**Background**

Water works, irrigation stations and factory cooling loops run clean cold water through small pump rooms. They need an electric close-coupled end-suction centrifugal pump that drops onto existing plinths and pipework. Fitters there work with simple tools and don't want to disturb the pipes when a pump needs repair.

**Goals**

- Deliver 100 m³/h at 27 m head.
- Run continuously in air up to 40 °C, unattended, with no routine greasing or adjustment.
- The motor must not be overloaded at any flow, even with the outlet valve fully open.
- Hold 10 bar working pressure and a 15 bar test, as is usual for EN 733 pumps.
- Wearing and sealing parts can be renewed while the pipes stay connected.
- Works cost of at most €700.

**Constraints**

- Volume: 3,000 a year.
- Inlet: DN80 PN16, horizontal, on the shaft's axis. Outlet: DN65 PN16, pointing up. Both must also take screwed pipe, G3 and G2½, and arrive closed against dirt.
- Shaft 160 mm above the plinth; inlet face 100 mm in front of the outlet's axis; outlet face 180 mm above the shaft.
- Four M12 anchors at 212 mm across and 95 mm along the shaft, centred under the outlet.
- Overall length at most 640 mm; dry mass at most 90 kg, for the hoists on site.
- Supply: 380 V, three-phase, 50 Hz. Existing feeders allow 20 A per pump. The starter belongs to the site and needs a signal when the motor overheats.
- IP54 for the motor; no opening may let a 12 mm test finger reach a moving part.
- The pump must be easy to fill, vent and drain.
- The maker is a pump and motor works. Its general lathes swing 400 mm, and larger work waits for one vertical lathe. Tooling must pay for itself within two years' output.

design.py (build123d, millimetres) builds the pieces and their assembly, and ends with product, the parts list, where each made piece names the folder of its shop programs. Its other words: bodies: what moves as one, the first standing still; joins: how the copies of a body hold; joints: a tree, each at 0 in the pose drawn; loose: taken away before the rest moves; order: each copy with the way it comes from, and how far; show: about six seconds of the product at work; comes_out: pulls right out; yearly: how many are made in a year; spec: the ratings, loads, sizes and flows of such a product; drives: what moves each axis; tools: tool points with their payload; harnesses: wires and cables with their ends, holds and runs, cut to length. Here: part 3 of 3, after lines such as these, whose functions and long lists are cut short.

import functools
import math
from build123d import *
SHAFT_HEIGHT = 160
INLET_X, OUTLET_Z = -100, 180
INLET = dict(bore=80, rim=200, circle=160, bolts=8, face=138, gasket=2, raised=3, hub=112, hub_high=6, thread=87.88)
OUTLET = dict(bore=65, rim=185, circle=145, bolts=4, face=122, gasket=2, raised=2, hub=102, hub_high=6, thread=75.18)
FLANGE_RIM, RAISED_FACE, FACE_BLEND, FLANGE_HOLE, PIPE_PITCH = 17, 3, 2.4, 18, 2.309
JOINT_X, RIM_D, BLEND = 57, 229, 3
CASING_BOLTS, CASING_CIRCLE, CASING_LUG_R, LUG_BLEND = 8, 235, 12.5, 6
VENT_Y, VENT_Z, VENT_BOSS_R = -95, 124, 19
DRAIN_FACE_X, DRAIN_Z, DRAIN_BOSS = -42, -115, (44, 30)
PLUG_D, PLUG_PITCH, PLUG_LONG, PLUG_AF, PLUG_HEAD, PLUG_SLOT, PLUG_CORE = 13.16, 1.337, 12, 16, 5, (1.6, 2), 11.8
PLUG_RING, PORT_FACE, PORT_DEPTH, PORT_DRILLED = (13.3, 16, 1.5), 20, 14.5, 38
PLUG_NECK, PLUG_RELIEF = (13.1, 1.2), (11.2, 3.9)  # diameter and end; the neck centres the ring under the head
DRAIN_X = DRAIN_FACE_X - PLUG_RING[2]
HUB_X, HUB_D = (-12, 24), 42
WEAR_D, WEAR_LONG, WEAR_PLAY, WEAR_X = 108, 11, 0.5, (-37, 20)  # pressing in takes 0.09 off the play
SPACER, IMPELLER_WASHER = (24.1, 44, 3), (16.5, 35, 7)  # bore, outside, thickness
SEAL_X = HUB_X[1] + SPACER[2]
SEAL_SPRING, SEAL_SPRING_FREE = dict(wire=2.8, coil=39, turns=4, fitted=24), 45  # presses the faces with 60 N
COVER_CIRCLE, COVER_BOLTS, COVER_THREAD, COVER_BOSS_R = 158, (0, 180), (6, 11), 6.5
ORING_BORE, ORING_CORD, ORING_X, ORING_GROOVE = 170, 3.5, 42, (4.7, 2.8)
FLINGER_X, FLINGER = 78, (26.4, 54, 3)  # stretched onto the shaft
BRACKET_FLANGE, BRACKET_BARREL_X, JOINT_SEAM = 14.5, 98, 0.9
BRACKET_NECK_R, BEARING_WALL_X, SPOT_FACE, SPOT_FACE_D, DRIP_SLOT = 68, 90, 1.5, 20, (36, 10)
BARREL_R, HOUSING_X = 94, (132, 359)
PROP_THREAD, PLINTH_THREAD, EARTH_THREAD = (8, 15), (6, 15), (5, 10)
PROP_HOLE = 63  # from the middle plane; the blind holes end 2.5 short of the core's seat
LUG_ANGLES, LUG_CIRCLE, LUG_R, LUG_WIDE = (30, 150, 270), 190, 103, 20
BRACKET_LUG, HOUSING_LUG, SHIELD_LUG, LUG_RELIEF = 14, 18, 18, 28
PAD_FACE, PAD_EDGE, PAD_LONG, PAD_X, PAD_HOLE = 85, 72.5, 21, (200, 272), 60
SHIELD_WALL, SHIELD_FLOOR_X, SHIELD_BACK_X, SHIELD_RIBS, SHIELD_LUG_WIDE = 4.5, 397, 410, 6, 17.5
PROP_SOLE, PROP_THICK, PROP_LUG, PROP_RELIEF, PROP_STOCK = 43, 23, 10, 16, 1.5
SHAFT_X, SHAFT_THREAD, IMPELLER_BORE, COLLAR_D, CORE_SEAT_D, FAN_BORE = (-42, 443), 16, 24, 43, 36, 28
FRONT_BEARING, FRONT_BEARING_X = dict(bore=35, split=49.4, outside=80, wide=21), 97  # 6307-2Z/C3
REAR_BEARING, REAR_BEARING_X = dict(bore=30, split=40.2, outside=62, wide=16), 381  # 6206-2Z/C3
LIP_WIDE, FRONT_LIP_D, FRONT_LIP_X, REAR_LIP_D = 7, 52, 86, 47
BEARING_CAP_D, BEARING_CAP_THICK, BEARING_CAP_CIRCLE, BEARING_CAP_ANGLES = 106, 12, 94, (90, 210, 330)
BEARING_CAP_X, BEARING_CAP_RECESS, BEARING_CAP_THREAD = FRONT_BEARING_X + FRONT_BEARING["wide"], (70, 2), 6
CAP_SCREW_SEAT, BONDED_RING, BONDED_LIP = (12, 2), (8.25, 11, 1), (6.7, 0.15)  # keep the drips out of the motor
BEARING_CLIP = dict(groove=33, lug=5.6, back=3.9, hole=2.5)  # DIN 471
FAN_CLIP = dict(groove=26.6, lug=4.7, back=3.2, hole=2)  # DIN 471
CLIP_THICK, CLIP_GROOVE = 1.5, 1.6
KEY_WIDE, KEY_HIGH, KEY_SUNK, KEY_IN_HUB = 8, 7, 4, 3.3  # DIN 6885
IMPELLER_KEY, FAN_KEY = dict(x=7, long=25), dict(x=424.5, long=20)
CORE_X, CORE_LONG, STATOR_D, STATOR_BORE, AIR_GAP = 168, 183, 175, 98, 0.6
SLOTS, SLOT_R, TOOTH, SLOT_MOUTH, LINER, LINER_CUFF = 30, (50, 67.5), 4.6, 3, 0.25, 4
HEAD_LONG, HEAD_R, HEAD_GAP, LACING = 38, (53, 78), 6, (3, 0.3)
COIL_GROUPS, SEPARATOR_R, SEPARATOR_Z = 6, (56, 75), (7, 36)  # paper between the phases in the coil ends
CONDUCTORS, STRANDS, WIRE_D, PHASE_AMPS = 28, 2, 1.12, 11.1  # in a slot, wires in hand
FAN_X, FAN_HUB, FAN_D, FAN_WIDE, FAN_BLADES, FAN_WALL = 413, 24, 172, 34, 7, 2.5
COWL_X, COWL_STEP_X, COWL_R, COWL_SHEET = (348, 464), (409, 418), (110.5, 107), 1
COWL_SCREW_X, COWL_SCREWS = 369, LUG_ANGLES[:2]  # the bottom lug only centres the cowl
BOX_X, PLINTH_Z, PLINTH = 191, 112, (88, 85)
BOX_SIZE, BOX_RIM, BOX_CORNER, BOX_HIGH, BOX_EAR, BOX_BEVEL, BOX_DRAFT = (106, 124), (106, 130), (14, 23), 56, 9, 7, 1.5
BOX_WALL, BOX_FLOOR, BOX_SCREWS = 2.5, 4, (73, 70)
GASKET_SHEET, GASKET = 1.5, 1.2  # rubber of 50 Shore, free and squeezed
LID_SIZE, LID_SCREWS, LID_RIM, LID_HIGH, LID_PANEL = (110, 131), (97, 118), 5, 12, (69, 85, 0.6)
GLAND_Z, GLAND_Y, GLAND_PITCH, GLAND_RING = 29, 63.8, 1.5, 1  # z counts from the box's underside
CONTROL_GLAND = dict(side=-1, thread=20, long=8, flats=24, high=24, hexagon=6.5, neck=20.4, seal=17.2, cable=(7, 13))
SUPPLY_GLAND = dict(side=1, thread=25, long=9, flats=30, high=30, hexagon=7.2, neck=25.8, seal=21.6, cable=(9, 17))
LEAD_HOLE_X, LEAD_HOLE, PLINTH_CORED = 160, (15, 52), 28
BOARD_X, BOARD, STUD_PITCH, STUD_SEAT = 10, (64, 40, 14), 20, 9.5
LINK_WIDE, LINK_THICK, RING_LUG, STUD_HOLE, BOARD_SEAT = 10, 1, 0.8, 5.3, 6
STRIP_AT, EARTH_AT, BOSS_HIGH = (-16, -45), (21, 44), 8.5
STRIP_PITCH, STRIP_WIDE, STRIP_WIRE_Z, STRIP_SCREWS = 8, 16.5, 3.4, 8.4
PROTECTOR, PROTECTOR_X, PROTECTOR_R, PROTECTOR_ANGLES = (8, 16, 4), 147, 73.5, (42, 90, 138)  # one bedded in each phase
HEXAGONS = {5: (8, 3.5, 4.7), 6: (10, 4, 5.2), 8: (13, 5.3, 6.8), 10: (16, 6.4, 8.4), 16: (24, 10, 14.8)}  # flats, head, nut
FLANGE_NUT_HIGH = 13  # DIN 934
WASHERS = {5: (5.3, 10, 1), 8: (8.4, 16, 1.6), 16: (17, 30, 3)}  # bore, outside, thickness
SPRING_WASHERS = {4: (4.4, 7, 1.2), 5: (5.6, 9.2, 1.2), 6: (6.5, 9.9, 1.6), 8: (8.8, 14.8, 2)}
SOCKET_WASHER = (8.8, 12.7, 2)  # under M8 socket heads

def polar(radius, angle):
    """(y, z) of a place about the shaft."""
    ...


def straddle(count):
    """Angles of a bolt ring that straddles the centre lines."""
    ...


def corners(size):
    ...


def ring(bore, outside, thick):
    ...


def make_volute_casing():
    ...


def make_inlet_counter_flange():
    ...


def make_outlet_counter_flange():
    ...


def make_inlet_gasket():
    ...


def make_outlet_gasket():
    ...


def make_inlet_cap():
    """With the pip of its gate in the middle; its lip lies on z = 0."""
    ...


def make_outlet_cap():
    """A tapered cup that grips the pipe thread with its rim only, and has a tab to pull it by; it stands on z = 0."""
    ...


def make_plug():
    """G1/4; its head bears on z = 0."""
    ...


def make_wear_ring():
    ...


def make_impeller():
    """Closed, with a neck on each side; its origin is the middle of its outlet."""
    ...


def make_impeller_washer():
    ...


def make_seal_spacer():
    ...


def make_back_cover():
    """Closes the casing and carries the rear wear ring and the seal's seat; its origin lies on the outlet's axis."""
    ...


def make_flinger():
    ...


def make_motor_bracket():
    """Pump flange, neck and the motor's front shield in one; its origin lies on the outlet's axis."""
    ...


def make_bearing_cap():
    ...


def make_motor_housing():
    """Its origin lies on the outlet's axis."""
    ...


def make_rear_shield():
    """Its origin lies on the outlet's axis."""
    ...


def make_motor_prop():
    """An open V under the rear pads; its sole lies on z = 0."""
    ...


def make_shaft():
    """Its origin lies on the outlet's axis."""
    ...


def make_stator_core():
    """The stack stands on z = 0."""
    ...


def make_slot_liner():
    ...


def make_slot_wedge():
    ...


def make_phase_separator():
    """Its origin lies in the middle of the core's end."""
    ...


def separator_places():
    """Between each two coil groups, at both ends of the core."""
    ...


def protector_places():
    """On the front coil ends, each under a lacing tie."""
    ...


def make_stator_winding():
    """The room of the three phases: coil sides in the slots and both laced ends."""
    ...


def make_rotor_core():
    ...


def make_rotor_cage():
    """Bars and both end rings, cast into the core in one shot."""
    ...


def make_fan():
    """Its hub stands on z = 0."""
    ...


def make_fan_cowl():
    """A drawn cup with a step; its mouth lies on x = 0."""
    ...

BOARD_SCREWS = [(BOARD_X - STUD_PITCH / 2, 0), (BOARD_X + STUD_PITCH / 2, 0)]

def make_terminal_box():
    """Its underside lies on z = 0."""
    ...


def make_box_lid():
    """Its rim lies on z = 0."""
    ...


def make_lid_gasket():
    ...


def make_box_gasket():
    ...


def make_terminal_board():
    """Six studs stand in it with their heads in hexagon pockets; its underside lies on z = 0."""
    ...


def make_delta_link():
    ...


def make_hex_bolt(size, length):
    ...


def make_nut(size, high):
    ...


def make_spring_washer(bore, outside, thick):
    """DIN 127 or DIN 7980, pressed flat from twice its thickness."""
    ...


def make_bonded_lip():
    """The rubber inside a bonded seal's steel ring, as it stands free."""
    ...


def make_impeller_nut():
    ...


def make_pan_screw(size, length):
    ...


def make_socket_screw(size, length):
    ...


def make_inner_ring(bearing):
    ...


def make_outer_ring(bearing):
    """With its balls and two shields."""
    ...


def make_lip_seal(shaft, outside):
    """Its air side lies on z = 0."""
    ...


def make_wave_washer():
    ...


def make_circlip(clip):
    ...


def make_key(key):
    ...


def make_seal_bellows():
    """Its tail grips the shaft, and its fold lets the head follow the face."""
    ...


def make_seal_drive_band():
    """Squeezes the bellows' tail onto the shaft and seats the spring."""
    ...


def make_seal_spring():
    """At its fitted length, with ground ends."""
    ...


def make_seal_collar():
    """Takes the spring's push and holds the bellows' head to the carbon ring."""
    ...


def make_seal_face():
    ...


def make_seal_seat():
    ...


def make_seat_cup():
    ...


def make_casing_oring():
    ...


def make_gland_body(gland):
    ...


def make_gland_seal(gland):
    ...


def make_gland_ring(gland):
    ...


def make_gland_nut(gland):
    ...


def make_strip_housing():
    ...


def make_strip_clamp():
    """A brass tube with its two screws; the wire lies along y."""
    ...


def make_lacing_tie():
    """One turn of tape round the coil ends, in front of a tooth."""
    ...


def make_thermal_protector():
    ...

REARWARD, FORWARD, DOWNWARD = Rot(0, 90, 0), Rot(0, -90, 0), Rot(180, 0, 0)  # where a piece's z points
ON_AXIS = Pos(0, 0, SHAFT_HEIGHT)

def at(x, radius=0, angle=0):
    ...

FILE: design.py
def radial(x, radius, angle):
    return at(x, radius, angle) * Rot(90 - angle, 0, 0)


def over(*washers):
    return Pos(0, 0, sum(thick for _, _, thick in washers))


def bolt_ring(port, z):
    return [Rot(0, 0, a) * Pos(port["circle"] / 2, 0, z) for a in straddle(port["bolts"])]


def flange_bolts(port):
    return [Pos(place.position) * Rot(0, 0, 30) for place in bolt_ring(port, port["gasket"] + port["raised"] + FLANGE_RIM)]


def flange_nuts(port):
    return [place * Rot(0, 0, 30) * DOWNWARD for place in bolt_ring(port, -RAISED_FACE - FLANGE_RIM)]


INLET_FACE, OUTLET_FACE = at(INLET_X) * FORWARD, ON_AXIS * Pos(0, 0, OUTLET_Z)
PORTS = ((INLET_FACE, INLET), (OUTLET_FACE, OUTLET))
INLET_MOUTH = INLET["gasket"] + INLET["raised"] + FLANGE_RIM + INLET["hub_high"]
VENT, DRAIN = ON_AXIS * Pos(0, VENT_Y, VENT_Z), ON_AXIS * Pos(DRAIN_X, 0, DRAIN_Z) * FORWARD
SEAL, CORES = at(SEAL_X) * REARWARD, at(CORE_X) * REARWARD
BOX_Z = SHAFT_HEIGHT + PLINTH_Z + GASKET
BOX = Pos(BOX_X, 0, BOX_Z)
CONTROL_ENTRY, SUPPLY_ENTRY = [BOX * Pos(0, g["side"] * GLAND_Y, GLAND_Z) * Rot(-90 * g["side"], 0, 30) for g in (CONTROL_GLAND, SUPPLY_GLAND)]
BOSS_Z = BOX_FLOOR + BOSS_HIGH
STRIP = BOX * Pos(*STRIP_AT, BOSS_Z) * Rot(0, 0, 90)
LINK_Z = BOSS_Z + BOARD[2] + HEXAGONS[5][2]
LUG_Z = LINK_Z + LINK_THICK
# IEC 60034-8 order: each link joins the start of one phase to the end of another
STUDS = {name: (BOARD_X + (k % 3 - 1) * STUD_PITCH, (0.5 - k // 3) * STUD_PITCH) for k, name in enumerate(("U1", "V1", "W1", "W2", "U2", "V2"))}
PROTECTORS = [CORES * place for place in protector_places()]
# a tie in front of every second tooth
TIES = [*[CORES * Rot(0, 0, 180 + k * 720 / SLOTS) for k in range(SLOTS // 2)],
        *[CORES * Pos(0, 0, CORE_LONG) * Rot(0, 0, k * 720 / SLOTS) * DOWNWARD for k in range(SLOTS // 2)]]
BRACKET_BOLTS = [at(HOUSING_X[0] - BRACKET_LUG, LUG_CIRCLE / 2, a) * FORWARD * Rot(0, 0, 30) for a in LUG_ANGLES]
SHIELD_BOLTS = [at(HOUSING_X[1] + SHIELD_LUG, LUG_CIRCLE / 2, a) * REARWARD for a in LUG_ANGLES]
PROP_BOLTS = [ON_AXIS * Pos(PAD_X[1], side * PROP_HOLE, -PAD_FACE - PROP_LUG) * DOWNWARD for side in (-1, 1)]
CAP_SCREWS = [at(BEARING_WALL_X + CAP_SCREW_SEAT[1], BEARING_CAP_CIRCLE / 2, a) * FORWARD for a in BEARING_CAP_ANGLES]
TERMINALS, EARTH = [BOX * Pos(x, y, LUG_Z + RING_LUG) for x, y in STUDS.values()], BOX * Pos(*EARTH_AT, BOSS_Z)

if __name__ == "__main__":
    flange_bolt, flange_nut, plug, plug_ring = make_hex_bolt(16, 60), make_nut(16, FLANGE_NUT_HIGH), make_plug(), ring(*PLUG_RING)
    casing_bolt, motor_bolt, prop_bolt = make_hex_bolt(10, 25), make_hex_bolt(8, 35), make_socket_screw(8, 25)
    wear_ring, slot_liner, slot_wedge, cap_screw = make_wear_ring(), make_slot_liner(), make_slot_wedge(), make_socket_screw(6, 40)
    stud, stud_nut, washer, link, strip_clamp = make_hex_bolt(5, 20), make_nut(5, HEXAGONS[5][2]), ring(*WASHERS[5]), make_delta_link(), make_strip_clamp()
    screw_m5x8, screw_m4x12, box_screw = make_pan_screw(5, 8), make_pan_screw(4, 12), make_socket_screw(PLINTH_THREAD[0], 20)
    spring_washer, shield_washer, tie = {d: make_spring_washer(*SPRING_WASHERS[d]) for d in SPRING_WASHERS}, ring(*WASHERS[8]), make_lacing_tie()
    flange_washer, socket_washer = ring(*WASHERS[16]), make_spring_washer(*SOCKET_WASHER)
    cover_bolt, bonded_ring, bonded_lip = make_hex_bolt(COVER_THREAD[0], 20), ring(*BONDED_RING), make_bonded_lip()
    separator, protector = make_phase_separator(), make_thermal_protector()
    assembly = Compound(children=[
        ON_AXIS * make_volute_casing(),  # Volute casing-1
        INLET_FACE * make_inlet_gasket(),  # Inlet gasket-1
        OUTLET_FACE * make_outlet_gasket(),  # Outlet gasket-1
        INLET_FACE * Pos(0, 0, INLET["gasket"]) * make_inlet_counter_flange(),  # Inlet counter flange-1
        OUTLET_FACE * Pos(0, 0, OUTLET["gasket"]) * make_outlet_counter_flange(),  # Outlet counter flange-1
        *[face * place * flange_bolt for face, port in PORTS for place in flange_bolts(port)],  # Flange bolt
        *[face * place * flange_washer for face, port in PORTS for place in flange_nuts(port)],  # Flange washer
        *[face * place * over(WASHERS[16]) * flange_nut for face, port in PORTS for place in flange_nuts(port)],  # Flange nut
        INLET_FACE * Pos(0, 0, INLET_MOUTH) * make_inlet_cap(),  # Inlet transport cap-1
        OUTLET_FACE * make_outlet_cap(),  # Outlet transport cap-1
        VENT * Rot(0, 0, 90) * plug,  # Plug-1
        DRAIN * Rot(0, 0, 55) * plug,  # Plug-2
        *[place * Pos(0, 0, -PLUG_RING[2]) * plug_ring for place in (VENT, DRAIN)],  # Plug sealing ring
        *[at(x) * REARWARD * wear_ring for x in WEAR_X],  # Wear ring
        ON_AXIS * make_impeller(),  # Impeller-1
        at(IMPELLER_KEY["x"], IMPELLER_BORE / 2 - KEY_SUNK, 90) * make_key(IMPELLER_KEY),  # Impeller key-1
        at(HUB_X[0]) * FORWARD * make_impeller_washer(),  # Impeller washer-1
        at(HUB_X[0] - IMPELLER_WASHER[2]) * FORWARD * make_impeller_nut(),  # Impeller nut-1
        at(HUB_X[1]) * REARWARD * make_seal_spacer(),  # Seal spacer-1
        SEAL * make_seal_bellows(),  # Seal bellows-1
        SEAL * make_seal_drive_band(),  # Seal drive band-1
        SEAL * make_seal_spring(),  # Seal spring-1
        SEAL * make_seal_collar(),  # Seal collar-1
        SEAL * make_seal_face(),  # Seal face-1
        SEAL * make_seal_seat(),  # Seal seat-1
        SEAL * make_seat_cup(),  # Seat cup-1
        ON_AXIS * make_back_cover(),  # Back cover-1
        *[at(JOINT_X + BRACKET_FLANGE, COVER_CIRCLE / 2, a) * REARWARD * cover_bolt for a in COVER_BOLTS],  # Cover bolt
        at(ORING_X) * REARWARD * make_casing_oring(),  # Casing O-ring-1
        at(FLINGER_X) * REARWARD * make_flinger(),  # Flinger-1
        ON_AXIS * make_motor_bracket(),  # Motor bracket-1
        *[at(JOINT_X + BRACKET_FLANGE - SPOT_FACE, CASING_CIRCLE / 2, a) * REARWARD * casing_bolt for a in straddle(CASING_BOLTS)],  # Casing bolt
        *[place * spring_washer[8] for place in BRACKET_BOLTS],  # Bracket spring washer
        *[place * over(SPRING_WASHERS[8]) * motor_bolt for place in BRACKET_BOLTS],  # Bracket bolt
        at(FRONT_LIP_X) * REARWARD * make_lip_seal(FRONT_BEARING["bore"], FRONT_LIP_D),  # Front lip seal-1
        at(FRONT_BEARING_X - CLIP_THICK) * REARWARD * make_circlip(BEARING_CLIP),  # Bearing circlip-1
        at(FRONT_BEARING_X) * REARWARD * make_inner_ring(FRONT_BEARING),  # Front bearing inner ring-1
        at(FRONT_BEARING_X) * REARWARD * make_outer_ring(FRONT_BEARING),  # Front bearing outer ring-1
        at(BEARING_CAP_X) * REARWARD * make_bearing_cap(),  # Bearing cap-1
        *[place * bonded_ring for place in CAP_SCREWS],  # Bonded seal ring
        *[place * bonded_lip for place in CAP_SCREWS],  # Bonded seal lip
        *[place * over(BONDED_RING) * cap_screw for place in CAP_SCREWS],  # Bearing cap screw
        ON_AXIS * make_shaft(),  # Shaft-1
        CORES * make_rotor_core(),  # Rotor core-1
        CORES * make_rotor_cage(),  # Rotor cage-1
        CORES * make_stator_core(),  # Stator core-1
        CORES * make_stator_winding(),  # Stator winding-1
        *[CORES * Rot(0, 0, k * 360 / SLOTS) * slot_liner for k in range(SLOTS)],  # Slot liner
        *[CORES * Rot(0, 0, k * 360 / SLOTS) * slot_wedge for k in range(SLOTS)],  # Slot wedge
        *[place * tie for place in TIES],  # Lacing tie
        *[CORES * place * separator for place in separator_places()],  # Phase separator
        *[place * protector for place in PROTECTORS],  # Thermal protector
        ON_AXIS * make_motor_housing(),  # Motor housing-1
        Pos(PAD_X[1], 0, 0) * make_motor_prop(),  # Motor prop-1
        *[place * socket_washer for place in PROP_BOLTS],  # Prop spring washer
        *[place * over(SOCKET_WASHER) * prop_bolt for place in PROP_BOLTS],  # Prop bolt
        at(REAR_BEARING_X) * REARWARD * make_inner_ring(REAR_BEARING),  # Rear bearing inner ring-1
        at(REAR_BEARING_X) * REARWARD * make_outer_ring(REAR_BEARING),  # Rear bearing outer ring-1
        at(REAR_BEARING_X + REAR_BEARING["wide"]) * REARWARD * make_wave_washer(),  # Wave washer-1
        ON_AXIS * make_rear_shield(),  # Rear shield-1
        *[place * shield_washer for place in SHIELD_BOLTS],  # Shield washer
        *[place * over(WASHERS[8]) * spring_washer[8] for place in SHIELD_BOLTS],  # Shield spring washer
        *[place * over(WASHERS[8], SPRING_WASHERS[8]) * motor_bolt for place in SHIELD_BOLTS],  # Shield bolt
        at(SHIELD_BACK_X) * FORWARD * make_lip_seal(REAR_BEARING["bore"], REAR_LIP_D),  # Rear lip seal-1
        at(FAN_KEY["x"], FAN_BORE / 2 - KEY_SUNK, 90) * make_key(FAN_KEY),  # Fan key-1
        at(FAN_X) * REARWARD * make_fan(),  # Fan-1
        at(FAN_X + FAN_HUB) * REARWARD * make_circlip(FAN_CLIP),  # Fan circlip-1
        at(COWL_X[0]) * make_fan_cowl(),  # Fan cowl-1
        *[radial(COWL_SCREW_X, COWL_R[0], a) * spring_washer[5] for a in COWL_SCREWS],  # Cowl spring washer
        *[radial(COWL_SCREW_X, COWL_R[0], a) * over(SPRING_WASHERS[5]) * screw_m5x8 for a in COWL_SCREWS],  # Cowl screw
        BOX * Pos(0, 0, -GASKET) * make_box_gasket(),  # Box gasket-1
        BOX * make_terminal_box(),  # Terminal box-1
        *[BOX * Pos(x, y, BOX_FLOOR) * spring_washer[6] for x, y in corners(BOX_SCREWS)],  # Box spring washer
        *[BOX * Pos(x, y, BOX_FLOOR) * over(SPRING_WASHERS[6]) * box_screw for x, y in corners(BOX_SCREWS)],  # Box screw
        BOX * Pos(BOARD_X, 0, BOSS_Z) * make_terminal_board(),  # Terminal board-1
        *[BOX * Pos(x, y, BOSS_Z + BOARD_SEAT) * spring_washer[4] for x, y in BOARD_SCREWS],  # Board spring washer
        *[BOX * Pos(x, y, BOSS_Z + BOARD_SEAT) * over(SPRING_WASHERS[4]) * screw_m4x12 for x, y in BOARD_SCREWS],  # Board screw
        *[BOX * Pos(x, y, BOSS_Z + STUD_SEAT) * DOWNWARD * stud for x, y in STUDS.values()],  # Terminal stud
        *[BOX * Pos(x, y, BOSS_Z + BOARD[2]) * stud_nut for x, y in STUDS.values()],  # Stud nut
        *[BOX * Pos(BOARD_X + k * STUD_PITCH, 0, LINK_Z) * link for k in (-1, 0, 1)],  # Delta link
        *[place * washer for place in TERMINALS],  # Terminal washer
        *[place * over(WASHERS[5]) * spring_washer[5] for place in TERMINALS],  # Terminal spring washer
        *[place * over(WASHERS[5], SPRING_WASHERS[5]) * stud_nut for place in TERMINALS],  # Terminal nut
        *[place * washer for place in (EARTH, EARTH * over(WASHERS[5]))],  # Earth washer
        EARTH * over(WASHERS[5], WASHERS[5]) * spring_washer[5],  # Earth spring washer-1
        EARTH * over(WASHERS[5], WASHERS[5], SPRING_WASHERS[5]) * make_pan_screw(5, 10),  # Earth screw-1
        STRIP * make_strip_housing(),  # Terminal strip housing-1
        *[STRIP * Pos(side * STRIP_PITCH / 2, 0, STRIP_WIRE_Z) * strip_clamp for side in (-1, 1)],  # Terminal strip clamp
        STRIP * Pos(0, 0, 6.4) * make_pan_screw(2.5, 12),  # Strip screw-1
        CONTROL_ENTRY * make_gland_body(CONTROL_GLAND),  # Gland body-1
        CONTROL_ENTRY * make_gland_ring(CONTROL_GLAND),  # Gland sealing ring-1
        CONTROL_ENTRY * make_gland_seal(CONTROL_GLAND),  # Gland seal-1
        CONTROL_ENTRY * make_gland_nut(CONTROL_GLAND),  # Gland dome nut-1
        SUPPLY_ENTRY * make_gland_body(SUPPLY_GLAND),  # Supply gland body-1
        SUPPLY_ENTRY * make_gland_ring(SUPPLY_GLAND),  # Supply gland sealing ring-1
        SUPPLY_ENTRY * make_gland_seal(SUPPLY_GLAND),  # Supply gland seal-1
        SUPPLY_ENTRY * make_gland_nut(SUPPLY_GLAND),  # Supply gland dome nut-1
        BOX * Pos(0, 0, BOX_HIGH) * make_lid_gasket(),  # Lid gasket-1
        BOX * Pos(0, 0, BOX_HIGH + GASKET) * make_box_lid(),  # Box lid-1
        *[BOX * Pos(x, y, BOX_HIGH + GASKET + LID_RIM) * screw_m4x12 for x, y in corners(LID_SCREWS)],  # Lid screw
    ])


# ---------------------------------------------------------------- product

PAINT = "#12a39f paint"
SEAL_UNIT = f"mechanical seal 28 mm EN 12756, EPDM bellows, carbon on silicon carbide, 16 bar, spring's free length {SEAL_SPRING_FREE}"
LOCK_M5, LOCK_M8 = "spring lock washer M5, DIN 127 B, 5.1 x 9.2 x 1.2", "spring lock washer M8, DIN 127 B, 8.1 x 14.8 x 2"
LOCK_M8_SQUARE, BONDED_UNIT = "spring lock washer M8, DIN 7980, square section, 8.1 x 12.7 x 2", "bonded seal M6, 6.7 x 11 x 1, nitrile, 400 bar"
GLAND_UNIT = "black nylon cable gland M20x1.5 with lip seal, for a tapped wall, cable 7 to 13 mm"
SUPPLY_GLAND_UNIT = "black nylon cable gland M25x1.5 with lip seal, for a tapped wall, cable 9 to 17 mm"
STRIP_UNIT = "two-pole screw terminal strip 2.5 mm2, 450 V 24 A, captive screws"
RPM, SHAFT_WATTS = 2900, 10000
TORQUE = round(SHAFT_WATTS / (RPM * math.pi / 30), 1)
FRONT, REAR, ABOVE, BELOW, NEAR, FAR = [-1, 0, 0], [1, 0, 0], [0, 0, 1], [0, 0, -1], [0, -1, 0], [0, 1, 0]


def made(folder, material, finish, **more):
    return {"folder": folder, "material": material, "finish": finish, **more}


def unit(name, material, finish, grams, **more):
    return {"bought": name, "material": material, "finish": finish, "grams": grams, **more}


def thread(male, d, pitch, start, end):
    return {"male": male, "d": d, "pitch": pitch, "from": start, "to": end}


def pipe_thread(port):
    return [thread(False, port["thread"], PIPE_PITCH, [0, 0, port["raised"] + FLANGE_RIM + port["hub_high"]], [0, 0, 0])]


def gland_thread(gland):
    return [thread(True, gland["thread"], GLAND_PITCH, [0, 0, GLAND_RING], [0, 0, -gland["long"]])]


def copies(name, count, first=1):
    return [f"{name}-{k}" for k in range(first, first + count)]


def put(names, way=None, travel=None, **more):
    step = {"put": [names] if isinstance(names, str) else names, **more}
    return {**step, "from": way, "travel": travel} if way else step


def in_box(x, y, z):
    return [BOX_X + x, y, BOX_Z + z]


def phase_lead(name):
    """One end of a phase, from the coil ends up through the plinth to its stud."""
    x, y = STUDS[name]
    side, rank = math.copysign(1, y), round((x - BOARD_X) / STUD_PITCH) + 1
    lane = side * (9 + 5.5 * rank)
    start = [LEAD_HOLE_X - 1, lane, SHAFT_HEIGHT + math.sqrt(HEAD_R[1] ** 2 - lane ** 2)]
    return {"name": f"Lead {name}", "after": "Delta link-3",
            "ends": {"coil": {"on": "Stator winding-1", "by": "lead", "at": start, "out": ABOVE},
                     "stud": {"on": f"Terminal stud-{list(STUDS).index(name) + 1}", "by": "ring M5", "at": in_box(x, y, LUG_Z),
                              "out": [-0.6, 0.8 * side, 0] if rank else FRONT, "row": ABOVE}},
            "runs": [["coil", 80 + rank * STUD_PITCH, [start[0], lane, BOX_Z + 8], "stud"]],
            "wires": [[name, "coil.1", "stud.1", "1.5 mm2 silicone " + {"U": "brown", "V": "black", "W": "grey"}[name[0]], PHASE_AMPS]]}


def protector_end(number, x, way):
    """A lead that leaves a protector's top at a slant, toward the far side (way 1) or the near side (-1)."""
    top = Plane(PROTECTORS[number - 1]).offset(PROTECTOR[2])
    return {"on": f"Thermal protector-{number}", "by": "lead", "at": list(top.from_local_coords((x, way * (PROTECTOR[1] / 2 - 2), 0))),
            "out": list(top.y_dir * 0.8 * way + top.z_dir * 0.6)}


def protector_link(number):
    """Joins that protector to the next one, over the coil ends."""
    x = -PROTECTOR[0] / 4
    between = at(PROTECTOR_X + x, HEAD_R[1] + 2.5, sum(PROTECTOR_ANGLES[number - 1:number + 1]) / 2)
    return {"name": f"Protector link {number}", "after": "Lacing tie-1",
            "ends": {"first": protector_end(number, x, 1), "next": protector_end(number + 1, x, -1)},
            "runs": [{"via": ["first", 57, list(between.position), "next"], "dressed": True}],
            "wires": [[f"TP{number}", "first.1", "next.1", "0.5 mm2 silicone white", 0.5]]}


def protector_lead(pole, length):
    """From the first or the last protector, over the coil ends and up through the plinth to the strip."""
    side = 2 * pole - 3
    mouth = in_box(STRIP_AT[0] - STRIP_WIDE / 2, STRIP_AT[1] - side * STRIP_PITCH / 2, BOSS_Z + STRIP_WIRE_Z)
    angle = 90 + side * 18
    return {"name": f"Protector lead {pole}", "after": "Strip screw-1",
            "ends": {"switch": protector_end(2 + side, PROTECTOR[0] / 4, -side),
                     "strip": {"on": "Terminal strip housing-1", "by": "screw", "at": mouth, "out": FRONT}},
            "holds": {"lacing": {"by": "tape", "on": "Stator winding-1", "at": list(at(PROTECTOR_X + 4, HEAD_R[1] + 1.3, angle).position),
                                 "along": [0, *polar(1, angle + 90)], "after": "Lacing tie-1"}},
            "runs": [["switch", 39, "lacing", length, [LEAD_HOLE_X - 2, 2.5 * side, BOX_Z - 14], [LEAD_HOLE_X, 1.5 * side, BOX_Z + 4], "strip"]],
            "wires": [[f"TB{pole}", "switch.1", "strip.1", "0.5 mm2 silicone white", 0.5]]}


# Supply: 3 x 380 V, 50 Hz, 19.2 A from the site's starter (isolator, fuses, overload relay, contactor, stop button), by a cable of
#   4 x 4 mm2 through the M25 gland to studs U1, V1, W1 and the earth screw. The site's cables are not part of the pump.
# Earth: the box's four lands are screwed down hard on the milled plinth, both left bare, and so bond the housing,
#   which also has a tapped point outside.
# Motor: delta, 11.1 A a phase, six leads of 1.5 mm2; 28 conductors a slot, each two wires of 1.12; class F.
# Pump: 33 m at 60 m3/h (7.4 kW), 28.5 m at 90 (9 kW), 27 m at 100 (9.4 kW); its power peaks at 9.7 kW near 130 m3/h and then falls.
# Protectors: three in series, which open at 150 C; two leads of 0.5 mm2 to the strip. The site's control cable goes on from there,
#   through the M20 gland, to the coil of its contactor (230 V, 0.5 A).
product = {
    "name": "Close-coupled end-suction centrifugal pump",
    "yearly": 3000,
    "pieces": {
        "Volute casing": made("volute_casing", "cast iron EN-GJS-400-15", PAINT, threads=[
            thread(False, PLUG_D, PLUG_PITCH, [0, VENT_Y, VENT_Z - PLUG_RING[2]], [0, VENT_Y, VENT_Z - PORT_DEPTH]),
            thread(False, PLUG_D, PLUG_PITCH, [DRAIN_X + PLUG_RING[2], 0, DRAIN_Z], [DRAIN_X + PORT_DEPTH, 0, DRAIN_Z])]),
        "Inlet counter flange": made("inlet_counter_flange", "cast iron", PAINT, threads=pipe_thread(INLET)),
        "Outlet counter flange": made("outlet_counter_flange", "cast iron", PAINT, threads=pipe_thread(OUTLET)),
        "Inlet gasket": made("inlet_gasket", "rubber EPDM", "black rubber"),
        "Outlet gasket": made("outlet_gasket", "rubber EPDM", "black rubber"),
        "Inlet transport cap": made("inlet_cap", "LDPE", "#d9dde2 plastic"),
        "Outlet transport cap": made("outlet_cap", "LDPE", "#d9dde2 plastic"),
        "Plug": made("plug", "brass C360", "brass", threads=[thread(True, PLUG_D, PLUG_PITCH, [0, 0, -PLUG_RELIEF[1]], [0, 0, -PLUG_LONG])]),
        "Wear ring": made("wear_ring", "bronze CuSn12", "bronze"),
        "Impeller": made("impeller", "cast iron", "dark grey paint"),
        "Impeller washer": made("impeller_washer", "stainless steel 304", "stainless steel"),
        "Seal spacer": made("seal_spacer", "stainless steel 304", "stainless steel"),
        "Back cover": made("back_cover", "cast iron", "dark grey paint"),
        "Flinger": made("flinger", "rubber NBR", "black rubber"),
        "Motor bracket": made("motor_bracket", "cast iron", PAINT),
        "Bearing cap": made("bearing_cap", "cast iron", "dark grey paint"),
        "Shaft": made("shaft", "stainless steel 430", "stainless steel"),
        "Rotor core": made("rotor_core", "electrical steel M400-50A", "varnished steel"),
        "Rotor cage": made("rotor_cage", "aluminium A380", "aluminium"),
        "Stator core": made("stator_core", "electrical steel M400-50A", "varnished steel"),
        "Stator winding": made("stator_winding", "copper winding", "copper"),
        "Slot liner": made("slot_liner", "aramid paper", "#e8e0c4 plastic"),
        "Slot wedge": made("slot_wedge", "aramid paper", "#e8e0c4 plastic"),
        "Phase separator": made("phase_separator", "aramid paper", "#e8e0c4 plastic"),
        "Motor housing": made("motor_housing", "aluminium A380", PAINT),
        "Rear shield": made("rear_shield", "aluminium A380", PAINT),
        "Motor prop": made("motor_prop", "aluminium A356", PAINT),
        "Fan": made("fan", "PP", "black plastic"),
        "Fan cowl": made("fan_cowl", "steel DC01", "#1c1c20 paint"),
        "Terminal box": made("terminal_box", "aluminium A380", PAINT),
        "Box lid": made("box_lid", "aluminium A380", PAINT),
        "Box gasket": made("box_gasket", "rubber NBR", "black rubber"),
        "Lid gasket": made("lid_gasket", "rubber NBR", "black rubber"),
        "Terminal board": made("terminal_board", "BMC", "#d8d2c0 plastic"),
        "Delta link": made("delta_link", "brass C260", "brass"),
        "Flange bolt": {"bought": "ISO4017 M16x60", "finish": "zinc steel"},
        "Flange nut": unit("hexagon nut M16, DIN 934, class 8", "steel", "zinc steel", 30, threads=[thread(False, 16, 2, [0, 0, 0], [0, 0, FLANGE_NUT_HIGH])]),
        "Flange washer": {"bought": "ISO7089 M16", "finish": "zinc steel"},
        "Casing bolt": {"bought": "ISO4017 M10x25", "finish": PAINT},
        "Bracket bolt": {"bought": "ISO4017 M8x35", "finish": PAINT},

        "Cover bolt": {"bought": "ISO4017 M6x20", "finish": PAINT},
        "Shield bolt": {"bought": "ISO4017 M8x35"},
        "Shield washer": {"bought": "ISO7089 M8"},
        "Prop bolt": {"bought": "ISO4762 M8x25", "finish": PAINT},
        "Bearing cap screw": {"bought": "ISO4762 M6x40"},  # tightened to 7 N m; with a locking patch on its thread
        "Impeller nut": {"bought": "ISO7040 M16", "material": "stainless steel 304", "finish": "stainless steel"},  # tightened to 40 N m
        "Cowl screw": {"bought": "ISO7045 M5x8", "finish": "zinc steel"},
        "Box screw": {"bought": "ISO4762 M6x20", "finish": "zinc steel"},  # tightened to 7 N m
        "Board screw": {"bought": "ISO7045 M4x12"},
        "Lid screw": {"bought": "ISO7045 M4x12", "finish": "zinc steel"},
        "Strip screw": {"bought": "ISO7045 M2.5x12"},
        "Earth screw": {"bought": "ISO7045 M5x10"},
        "Earth washer": {"bought": "ISO7089 M5"},
        "Terminal stud": {"bought": "ISO4017 M5x20", "material": "brass", "finish": "brass"},
        "Stud nut": {"bought": "ISO4032 M5", "material": "brass", "finish": "brass"},
        "Terminal nut": {"bought": "ISO4032 M5", "material": "brass", "finish": "brass"},
        "Terminal washer": {"bought": "ISO7089 M5", "material": "brass", "finish": "brass"},
        "Front bearing inner ring": {"bought": "BEARING 6307"},
        "Front bearing outer ring": {"bought": "BEARING 6307"},
        "Rear bearing inner ring": {"bought": "BEARING 6206"},
        "Rear bearing outer ring": {"bought": "BEARING 6206"},
        "Casing O-ring": {"bought": "ORING 170x3.5"},
        "Bracket spring washer": unit(LOCK_M8, "spring steel", PAINT, 1.6),
        "Shield spring washer": unit(LOCK_M8, "spring steel", "zinc steel", 1.6),
        "Prop spring washer": unit(LOCK_M8_SQUARE, "spring steel", PAINT, 1),
        "Box spring washer": unit("spring lock washer M6, DIN 7980, square section, 6.1 x 9.9 x 1.6", "spring steel", "zinc steel", 0.6),
        "Board spring washer": unit("spring lock washer M4, DIN 7980, square section, 4.1 x 7 x 1.2", "spring steel", "zinc steel", 0.2),
        "Cowl spring washer": unit(LOCK_M5, "spring steel", "zinc steel", 0.4),
        "Terminal spring washer": unit(LOCK_M5, "spring steel", "zinc steel", 0.4),
        "Earth spring washer": unit(LOCK_M5, "spring steel", "zinc steel", 0.4),
        "Bonded seal ring": unit(BONDED_UNIT, "zinc steel", "zinc steel", 0.32),
        "Bonded seal lip": unit(BONDED_UNIT, "rubber", "black rubber", 0.02),
        "Lacing tie": unit("braided polyester lacing tape 3 x 0.3, class F", "polyester fabric", "#e8e0c4 fabric", 0.15),
        "Plug sealing ring": unit("flat sealing ring 13.3 x 16 x 1.5, copper, for G 1/4", "copper", "copper", 0.8),
        "Front lip seal": unit("rotary shaft seal 35 x 52 x 7, type A, nbr", "rubber", "black rubber", 18),
        "Rear lip seal": unit("rotary shaft seal 30 x 47 x 7, type A, nbr", "rubber", "black rubber", 15.8),
        "Wave washer": unit("wave spring washer for bearing 6206, 61.6 x 52.3 x 0.7, 120 N", "spring steel", "bright steel", 4.6),
        "Bearing circlip": unit("shaft circlip DIN 471 35 x 1.5, groove 33 x 1.6", "spring steel", "blackened spring steel", 4),
        "Fan circlip": unit("shaft circlip DIN 471 28 x 1.5, groove 26.6 x 1.6", "spring steel", "blackened spring steel", 2.7),
        "Impeller key": unit("parallel key DIN6885 A 8 x 7 x 25, stainless", "stainless steel 316", "stainless steel", 10.2),
        "Fan key": unit("parallel key DIN6885 A 8 x 7 x 20, steel C45", "steel C45", "bright steel", 8),
        "Seal bellows": unit(SEAL_UNIT, "rubber EPDM", "black rubber", 10),
        "Seal drive band": unit(SEAL_UNIT, "stainless steel 316", "stainless steel", 11),
        "Seal spring": unit(SEAL_UNIT, "stainless steel 316", "stainless steel", 23),
        "Seal collar": unit(SEAL_UNIT, "stainless steel 316", "stainless steel", 9),
        "Seal face": unit(SEAL_UNIT, "graphite", "black", 6),
        "Seal seat": unit(SEAL_UNIT, "silicon carbide", "dark grey", 11),
        "Seat cup": unit(SEAL_UNIT, "rubber EPDM", "black rubber", 3),
        "Thermal protector": unit("bimetal thermal protector, 150 C, opens when hot, 250 V 2.5 A", "PBT-GF30", "white plastic", 2),
        "Terminal strip housing": unit(STRIP_UNIT, "pa6", "white plastic", 1.8),
        "Terminal strip clamp": unit(STRIP_UNIT, "brass", "brass", 1.4),
        "Gland body": unit(GLAND_UNIT, "pa6", "black plastic", 6.5, threads=gland_thread(CONTROL_GLAND)),
        "Gland sealing ring": unit(GLAND_UNIT, "rubber", "black rubber", 0.3),
        "Gland seal": unit(GLAND_UNIT, "rubber", "black rubber", 2),
        "Gland dome nut": unit(GLAND_UNIT, "pa6", "black plastic", 4.2),
        "Supply gland body": unit(SUPPLY_GLAND_UNIT, "pa6", "black plastic", 9.9, threads=gland_thread(SUPPLY_GLAND)),
        "Supply gland sealing ring": unit(SUPPLY_GLAND_UNIT, "rubber", "black rubber", 0.4),
        "Supply gland seal": unit(SUPPLY_GLAND_UNIT, "rubber", "black rubber", 3.2),
        "Supply gland dome nut": unit(SUPPLY_GLAND_UNIT, "pa6", "black plastic", 7),
    },
    "bodies": {
        "frame": ["Volute casing-1"],  # stands on its feet and the prop; the site also bolts it down with four M12
        "rotor": ["Shaft-1", "Rotor core-1", "Rotor cage-1",
                  "Front bearing inner ring-1", "Rear bearing inner ring-1", "Bearing circlip-1",
                  "Impeller-1", "Impeller key-1", "Impeller washer-1", "Impeller nut-1", "Seal spacer-1", "Seal bellows-1", "Seal spring-1",
                  "Seal drive band-1", "Seal collar-1", "Seal face-1", "Flinger-1", "Fan-1", "Fan key-1", "Fan circlip-1"],
        "vent plug": ["Plug-1"],
        "drain plug": ["Plug-2"],
        "inlet cap": ["Inlet transport cap-1"],
        "outlet cap": ["Outlet transport cap-1"],
    },
    "joins": [
        ["Wear ring-1", "Volute casing-1", "press"], ["Wear ring-2", "Back cover-1", "press"],
        ["Seat cup-1", "Back cover-1", "press"], ["Seal bellows-1", "Shaft-1", "press"], ["Flinger-1", "Shaft-1", "press"],
        ["Front lip seal-1", "Motor bracket-1", "press"], ["Rear lip seal-1", "Rear shield-1", "press"],
        ["Front bearing inner ring-1", "Shaft-1", "press"], ["Rear bearing inner ring-1", "Shaft-1", "press"],
        ["Bearing circlip-1", "Shaft-1", "snap"], ["Fan-1", "Shaft-1", "press"], ["Fan circlip-1", "Shaft-1", "snap"],
        # both cores are shrunk in place, with the rotor's at 300 C and the housing at 180 C;
        # the air gap's face and the housing's registers get their last cut after that, and the rotor is balanced on its journals
        ["Rotor core-1", "Shaft-1", "press"], ["Stator core-1", "Motor housing-1", "press"],
        ["Rotor cage-1", "Rotor core-1", "overmould"],
        *[[name, "Stator winding-1", "tie"] for name in copies("Lacing tie", len(TIES))],
        # varnish: the stator is dipped once it is laced
        *[[name, "Stator winding-1", "glue"] for name in copies("Thermal protector", len(PROTECTORS)) + copies("Phase separator", 2 * COIL_GROUPS)],
        *[[name, "Stator core-1", "glue"] for name in copies("Slot liner", SLOTS) + copies("Slot wedge", SLOTS)],
        *[["Stator winding-1", name, "glue"] for name in copies("Slot liner", SLOTS)],
    ],
    "joints": [
        # clockwise as seen from the fan
        {"name": "shaft", "type": "hinge", "on": "frame", "moves": "rotor", "at": [FRONT_BEARING_X, 0, SHAFT_HEIGHT], "axis": FRONT},
        {"name": "vent", "type": "screw", "on": "frame", "moves": "vent plug", "at": list(VENT.position), "axis": ABOVE,
         "pitch": PLUG_PITCH, "range": [0, 2520], "comes_out": True},
        {"name": "drain", "type": "screw", "on": "frame", "moves": "drain plug", "at": list(DRAIN.position), "axis": FRONT,
         "pitch": PLUG_PITCH, "range": [0, 2520], "comes_out": True},
        {"name": "uncap inlet", "type": "slide", "on": "frame", "moves": "inlet cap", "at": [INLET_X - INLET_MOUTH, 0, SHAFT_HEIGHT], "axis": FRONT,
         "range": [0, 120], "loose": True},
        {"name": "uncap outlet", "type": "slide", "on": "frame", "moves": "outlet cap", "at": list(OUTLET_FACE.position), "axis": ABOVE,
         "range": [0, 70], "loose": True},
    ],
    # the stator's field turns the core by the cage in it
    "drives": [{"joint": "shaft", "by": ["Stator winding-1", "Rotor core-1"], "rated": TORQUE, "peak": 70, "speed": RPM * 6, "brake": False}],
    "tools": [{"on": "Impeller-1", "at": [0, 0, SHAFT_HEIGHT], "payload_kg": 0.5}],  # the water in the impeller
    "harnesses": [*[phase_lead(name) for name in STUDS], protector_link(1), protector_link(2), protector_lead(1, 105), protector_lead(2, 115)],
    "order": [
        put("Motor housing-1"),
        {"group": "stator", "steps": [
            # the inserting machine pushes the wedges in with the coils
            put("Stator core-1"), put(copies("Slot liner", SLOTS), REAR, 195), put(copies("Slot wedge", SLOTS), REAR, 195),
            put("Stator winding-1", in_place="wound"),
            put(copies("Phase separator", COIL_GROUPS), FRONT, 35), put(copies("Phase separator", COIL_GROUPS, COIL_GROUPS + 1), REAR, 35),
            *[put(f"Thermal protector-{k + 1}", [0, *polar(1, a)], 20) for k, a in enumerate(PROTECTOR_ANGLES)],
            put(copies("Lacing tie", len(TIES)), in_place="tied")]},
        put("@stator", REAR, 235),
        {"group": "rotor", "steps": [
            put("Rotor core-1"), put("Rotor cage-1", REAR, 215),
            put("Shaft-1", FRONT, 315), put("Bearing cap-1", FRONT, 170),
            put(["Front bearing inner ring-1", "Front bearing outer ring-1"], FRONT, 160), put("Bearing circlip-1", FRONT, 140),
            put(["Rear bearing inner ring-1", "Rear bearing outer ring-1"], REAR, 70), put("Motor bracket-1", FRONT, 180),
            *[put([f"Bonded seal ring-{k}", f"Bonded seal lip-{k}"], FRONT, 40) for k in (1, 2, 3)],
            put(copies("Bearing cap screw", 3), FRONT, 80), put("Front lip seal-1", FRONT, 140)]},
        put("@rotor", FRONT, 325),
        *[put(f"Bracket {part}-{k + 1}", path=[[-35, 0, 0], [0, *polar(60, a)]]) for k, a in enumerate(LUG_ANGLES) for part in ("spring washer", "bolt")],
        put("Wave washer-1", REAR, 50), put("Rear shield-1", REAR, 95),
        *[put(copies(f"Shield {part}", 3), REAR, 75) for part in ("washer", "spring washer", "bolt")], put("Rear lip seal-1", REAR, 45),
        put("Fan key-1", ABOVE, 10), put("Fan-1", REAR, 40), put("Fan circlip-1", REAR, 15), put("Fan cowl-1", REAR, 110),
        *[put(f"Cowl {part}-{k + 1}", [0, *polar(1, a)], 15) for k, a in enumerate(COWL_SCREWS) for part in ("spring washer", "screw")],
        put("Box gasket-1", ABOVE, 20), put("Terminal box-1", ABOVE, 20), *[put(copies(f"Box {part}", 4), ABOVE, 75) for part in ("spring washer", "screw")],
        {"group": "board", "steps": [put("Terminal board-1"), put(copies("Terminal stud", 6), BELOW, 35), put(copies("Stud nut", 6), ABOVE, 20)]},
        put("@board", ABOVE, 50), *[put(copies(f"Board {part}", 2), ABOVE, 55) for part in ("spring washer", "screw")],
        *[put(name, ABOVE, 50) for name in copies("Earth washer", 2)], put("Earth spring washer-1", ABOVE, 50), put("Earth screw-1", ABOVE, 55),
        put(["Terminal strip housing-1", *copies("Terminal strip clamp", 2)], ABOVE, 50), put("Strip screw-1", ABOVE, 55),
        put(copies("Delta link", 3), ABOVE, 30), *[put(copies(f"Terminal {part}", 6), ABOVE, 30) for part in ("washer", "spring washer", "nut")],
        put(["Gland body-1", "Gland sealing ring-1", "Gland seal-1", "Gland dome nut-1"], NEAR, 15),
        put(["Supply gland body-1", "Supply gland sealing ring-1", "Supply gland seal-1", "Supply gland dome nut-1"], FAR, 15),
        put("Lid gasket-1", ABOVE, 10), put("Box lid-1", ABOVE, 10), put(copies("Lid screw", 4), ABOVE, 20),
        put("Flinger-1", FRONT, 125),
        {"group": "cover", "steps": [put("Back cover-1"), put("Wear ring-2", FRONT, 15), put("Casing O-ring-1", FRONT, 30)]},
        put("@cover", FRONT, 120),
        *[put(f"Cover bolt-{k + 1}", path=[[21, 0, 0], [0, *polar(70, a)]]) for k, a in enumerate(COVER_BOLTS)],
        put(["Seat cup-1", "Seal seat-1", "Seal face-1", "Seal bellows-1", "Seal collar-1", "Seal spring-1", "Seal drive band-1"], FRONT, 115),
        put("Seal spacer-1", FRONT, 70), put("Impeller key-1", ABOVE, 10), put("Impeller-1", FRONT, 75),
        put("Impeller washer-1", FRONT, 30), put("Impeller nut-1", FRONT, 30),
        {"group": "casing", "steps": [put("Volute casing-1"), put("Wear ring-1", REAR, 100)]},
        put("@casing", FRONT, 100),
        *[put(f"Casing bolt-{k + 1}", path=[[28, 0, 0], [0, math.copysign(120, polar(1, a)[0]), 0]]) for k, a in enumerate(straddle(CASING_BOLTS))],
        put("Motor prop-1", BELOW, 30), put(copies("Prop spring washer", 2), BELOW, 30), put(copies("Prop bolt", 2), BELOW, 30),
        put("Plug sealing ring-1", ABOVE, 5), put("Plug-1", ABOVE, 15), put("Plug sealing ring-2", FRONT, 5), put("Plug-2", FRONT, 15),
        put("Inlet gasket-1", FRONT, 10), put("Inlet counter flange-1", FRONT, 10), put(copies("Flange bolt", 8), FRONT, 65),
        *[put(f"Flange {part}-{k + 1}", path=[[off, 0, 0], [0, *polar(45, 90 + a)]])
          for k, a in enumerate(straddle(INLET["bolts"])) for part, off in (("washer", 19), ("nut", 16))],
        put("Outlet gasket-1", ABOVE, 10), put("Outlet counter flange-1", ABOVE, 10), put(copies("Flange bolt", 4, 9), ABOVE, 65),
        *[put(f"Flange {part}-{k + 9}", path=[[0, 0, -off], [60 * side, 0, 0]])
          for k, side in enumerate((1, -1, -1, 1)) for part, off in (("washer", 20), ("nut", 17))],
        put("Inlet transport cap-1", FRONT, 15), put("Outlet transport cap-1", ABOVE, 30),
    ],
    "show": [{"move": {"uncap inlet": 120, "uncap outlet": 70}, "seconds": 0.8},
             {"move": {"vent": 1440}, "seconds": 0.8}, {"move": {"vent": 0}, "seconds": 0.6},
             {"move": {"shaft": 180}, "seconds": 0.8}, {"move": {"shaft": 1800}, "seconds": 3.5, "steady": True}],
    "spec": {
        "size": [596, 287, 371],
        "grams": 83000,
        "volts": 380, "watts": SHAFT_WATTS, "ip": 54,  # the rated output; it draws 11.2 kW
        "mates": [["Volute casing-1", "PN16 flange 80", [INLET_X, 0, SHAFT_HEIGHT], FRONT],
                  ["Volute casing-1", "PN16 flange 65", [0, 0, SHAFT_HEIGHT + OUTLET_Z], ABOVE],
                  ["Volute casing-1", "G1/4 port", [0, VENT_Y, SHAFT_HEIGHT + VENT_Z - PLUG_RING[2]], ABOVE],
                  ["Volute casing-1", "G1/4 port", [DRAIN_X + PLUG_RING[2], 0, SHAFT_HEIGHT + DRAIN_Z], FRONT],
                  ["Inlet counter flange-1", "G3"], ["Outlet counter flange-1", "G2 1/2"]],
        # working pressure, the torque at which the site's overload relay trips, and the radial and axial thrust of the water
        "loads": [{"in": "Volute casing-1", "bar": 10}, {"joint": "shaft", "newton_metres": round(1.2 * TORQUE)},
                  {"on": "Impeller-1", "newtons": 480, "way": BELOW, "at": [0, 0, SHAFT_HEIGHT]},
                  {"on": "Impeller-1", "newtons": 620, "way": FRONT, "at": [0, 0, SHAFT_HEIGHT]}],
        "flows": [{"of": "water", "bar": 10, "in": [INLET_X, 0, SHAFT_HEIGHT], "out": [0, 0, SHAFT_HEIGHT + OUTLET_Z - FLANGE_RIM], "bore": 16}],
    },
}
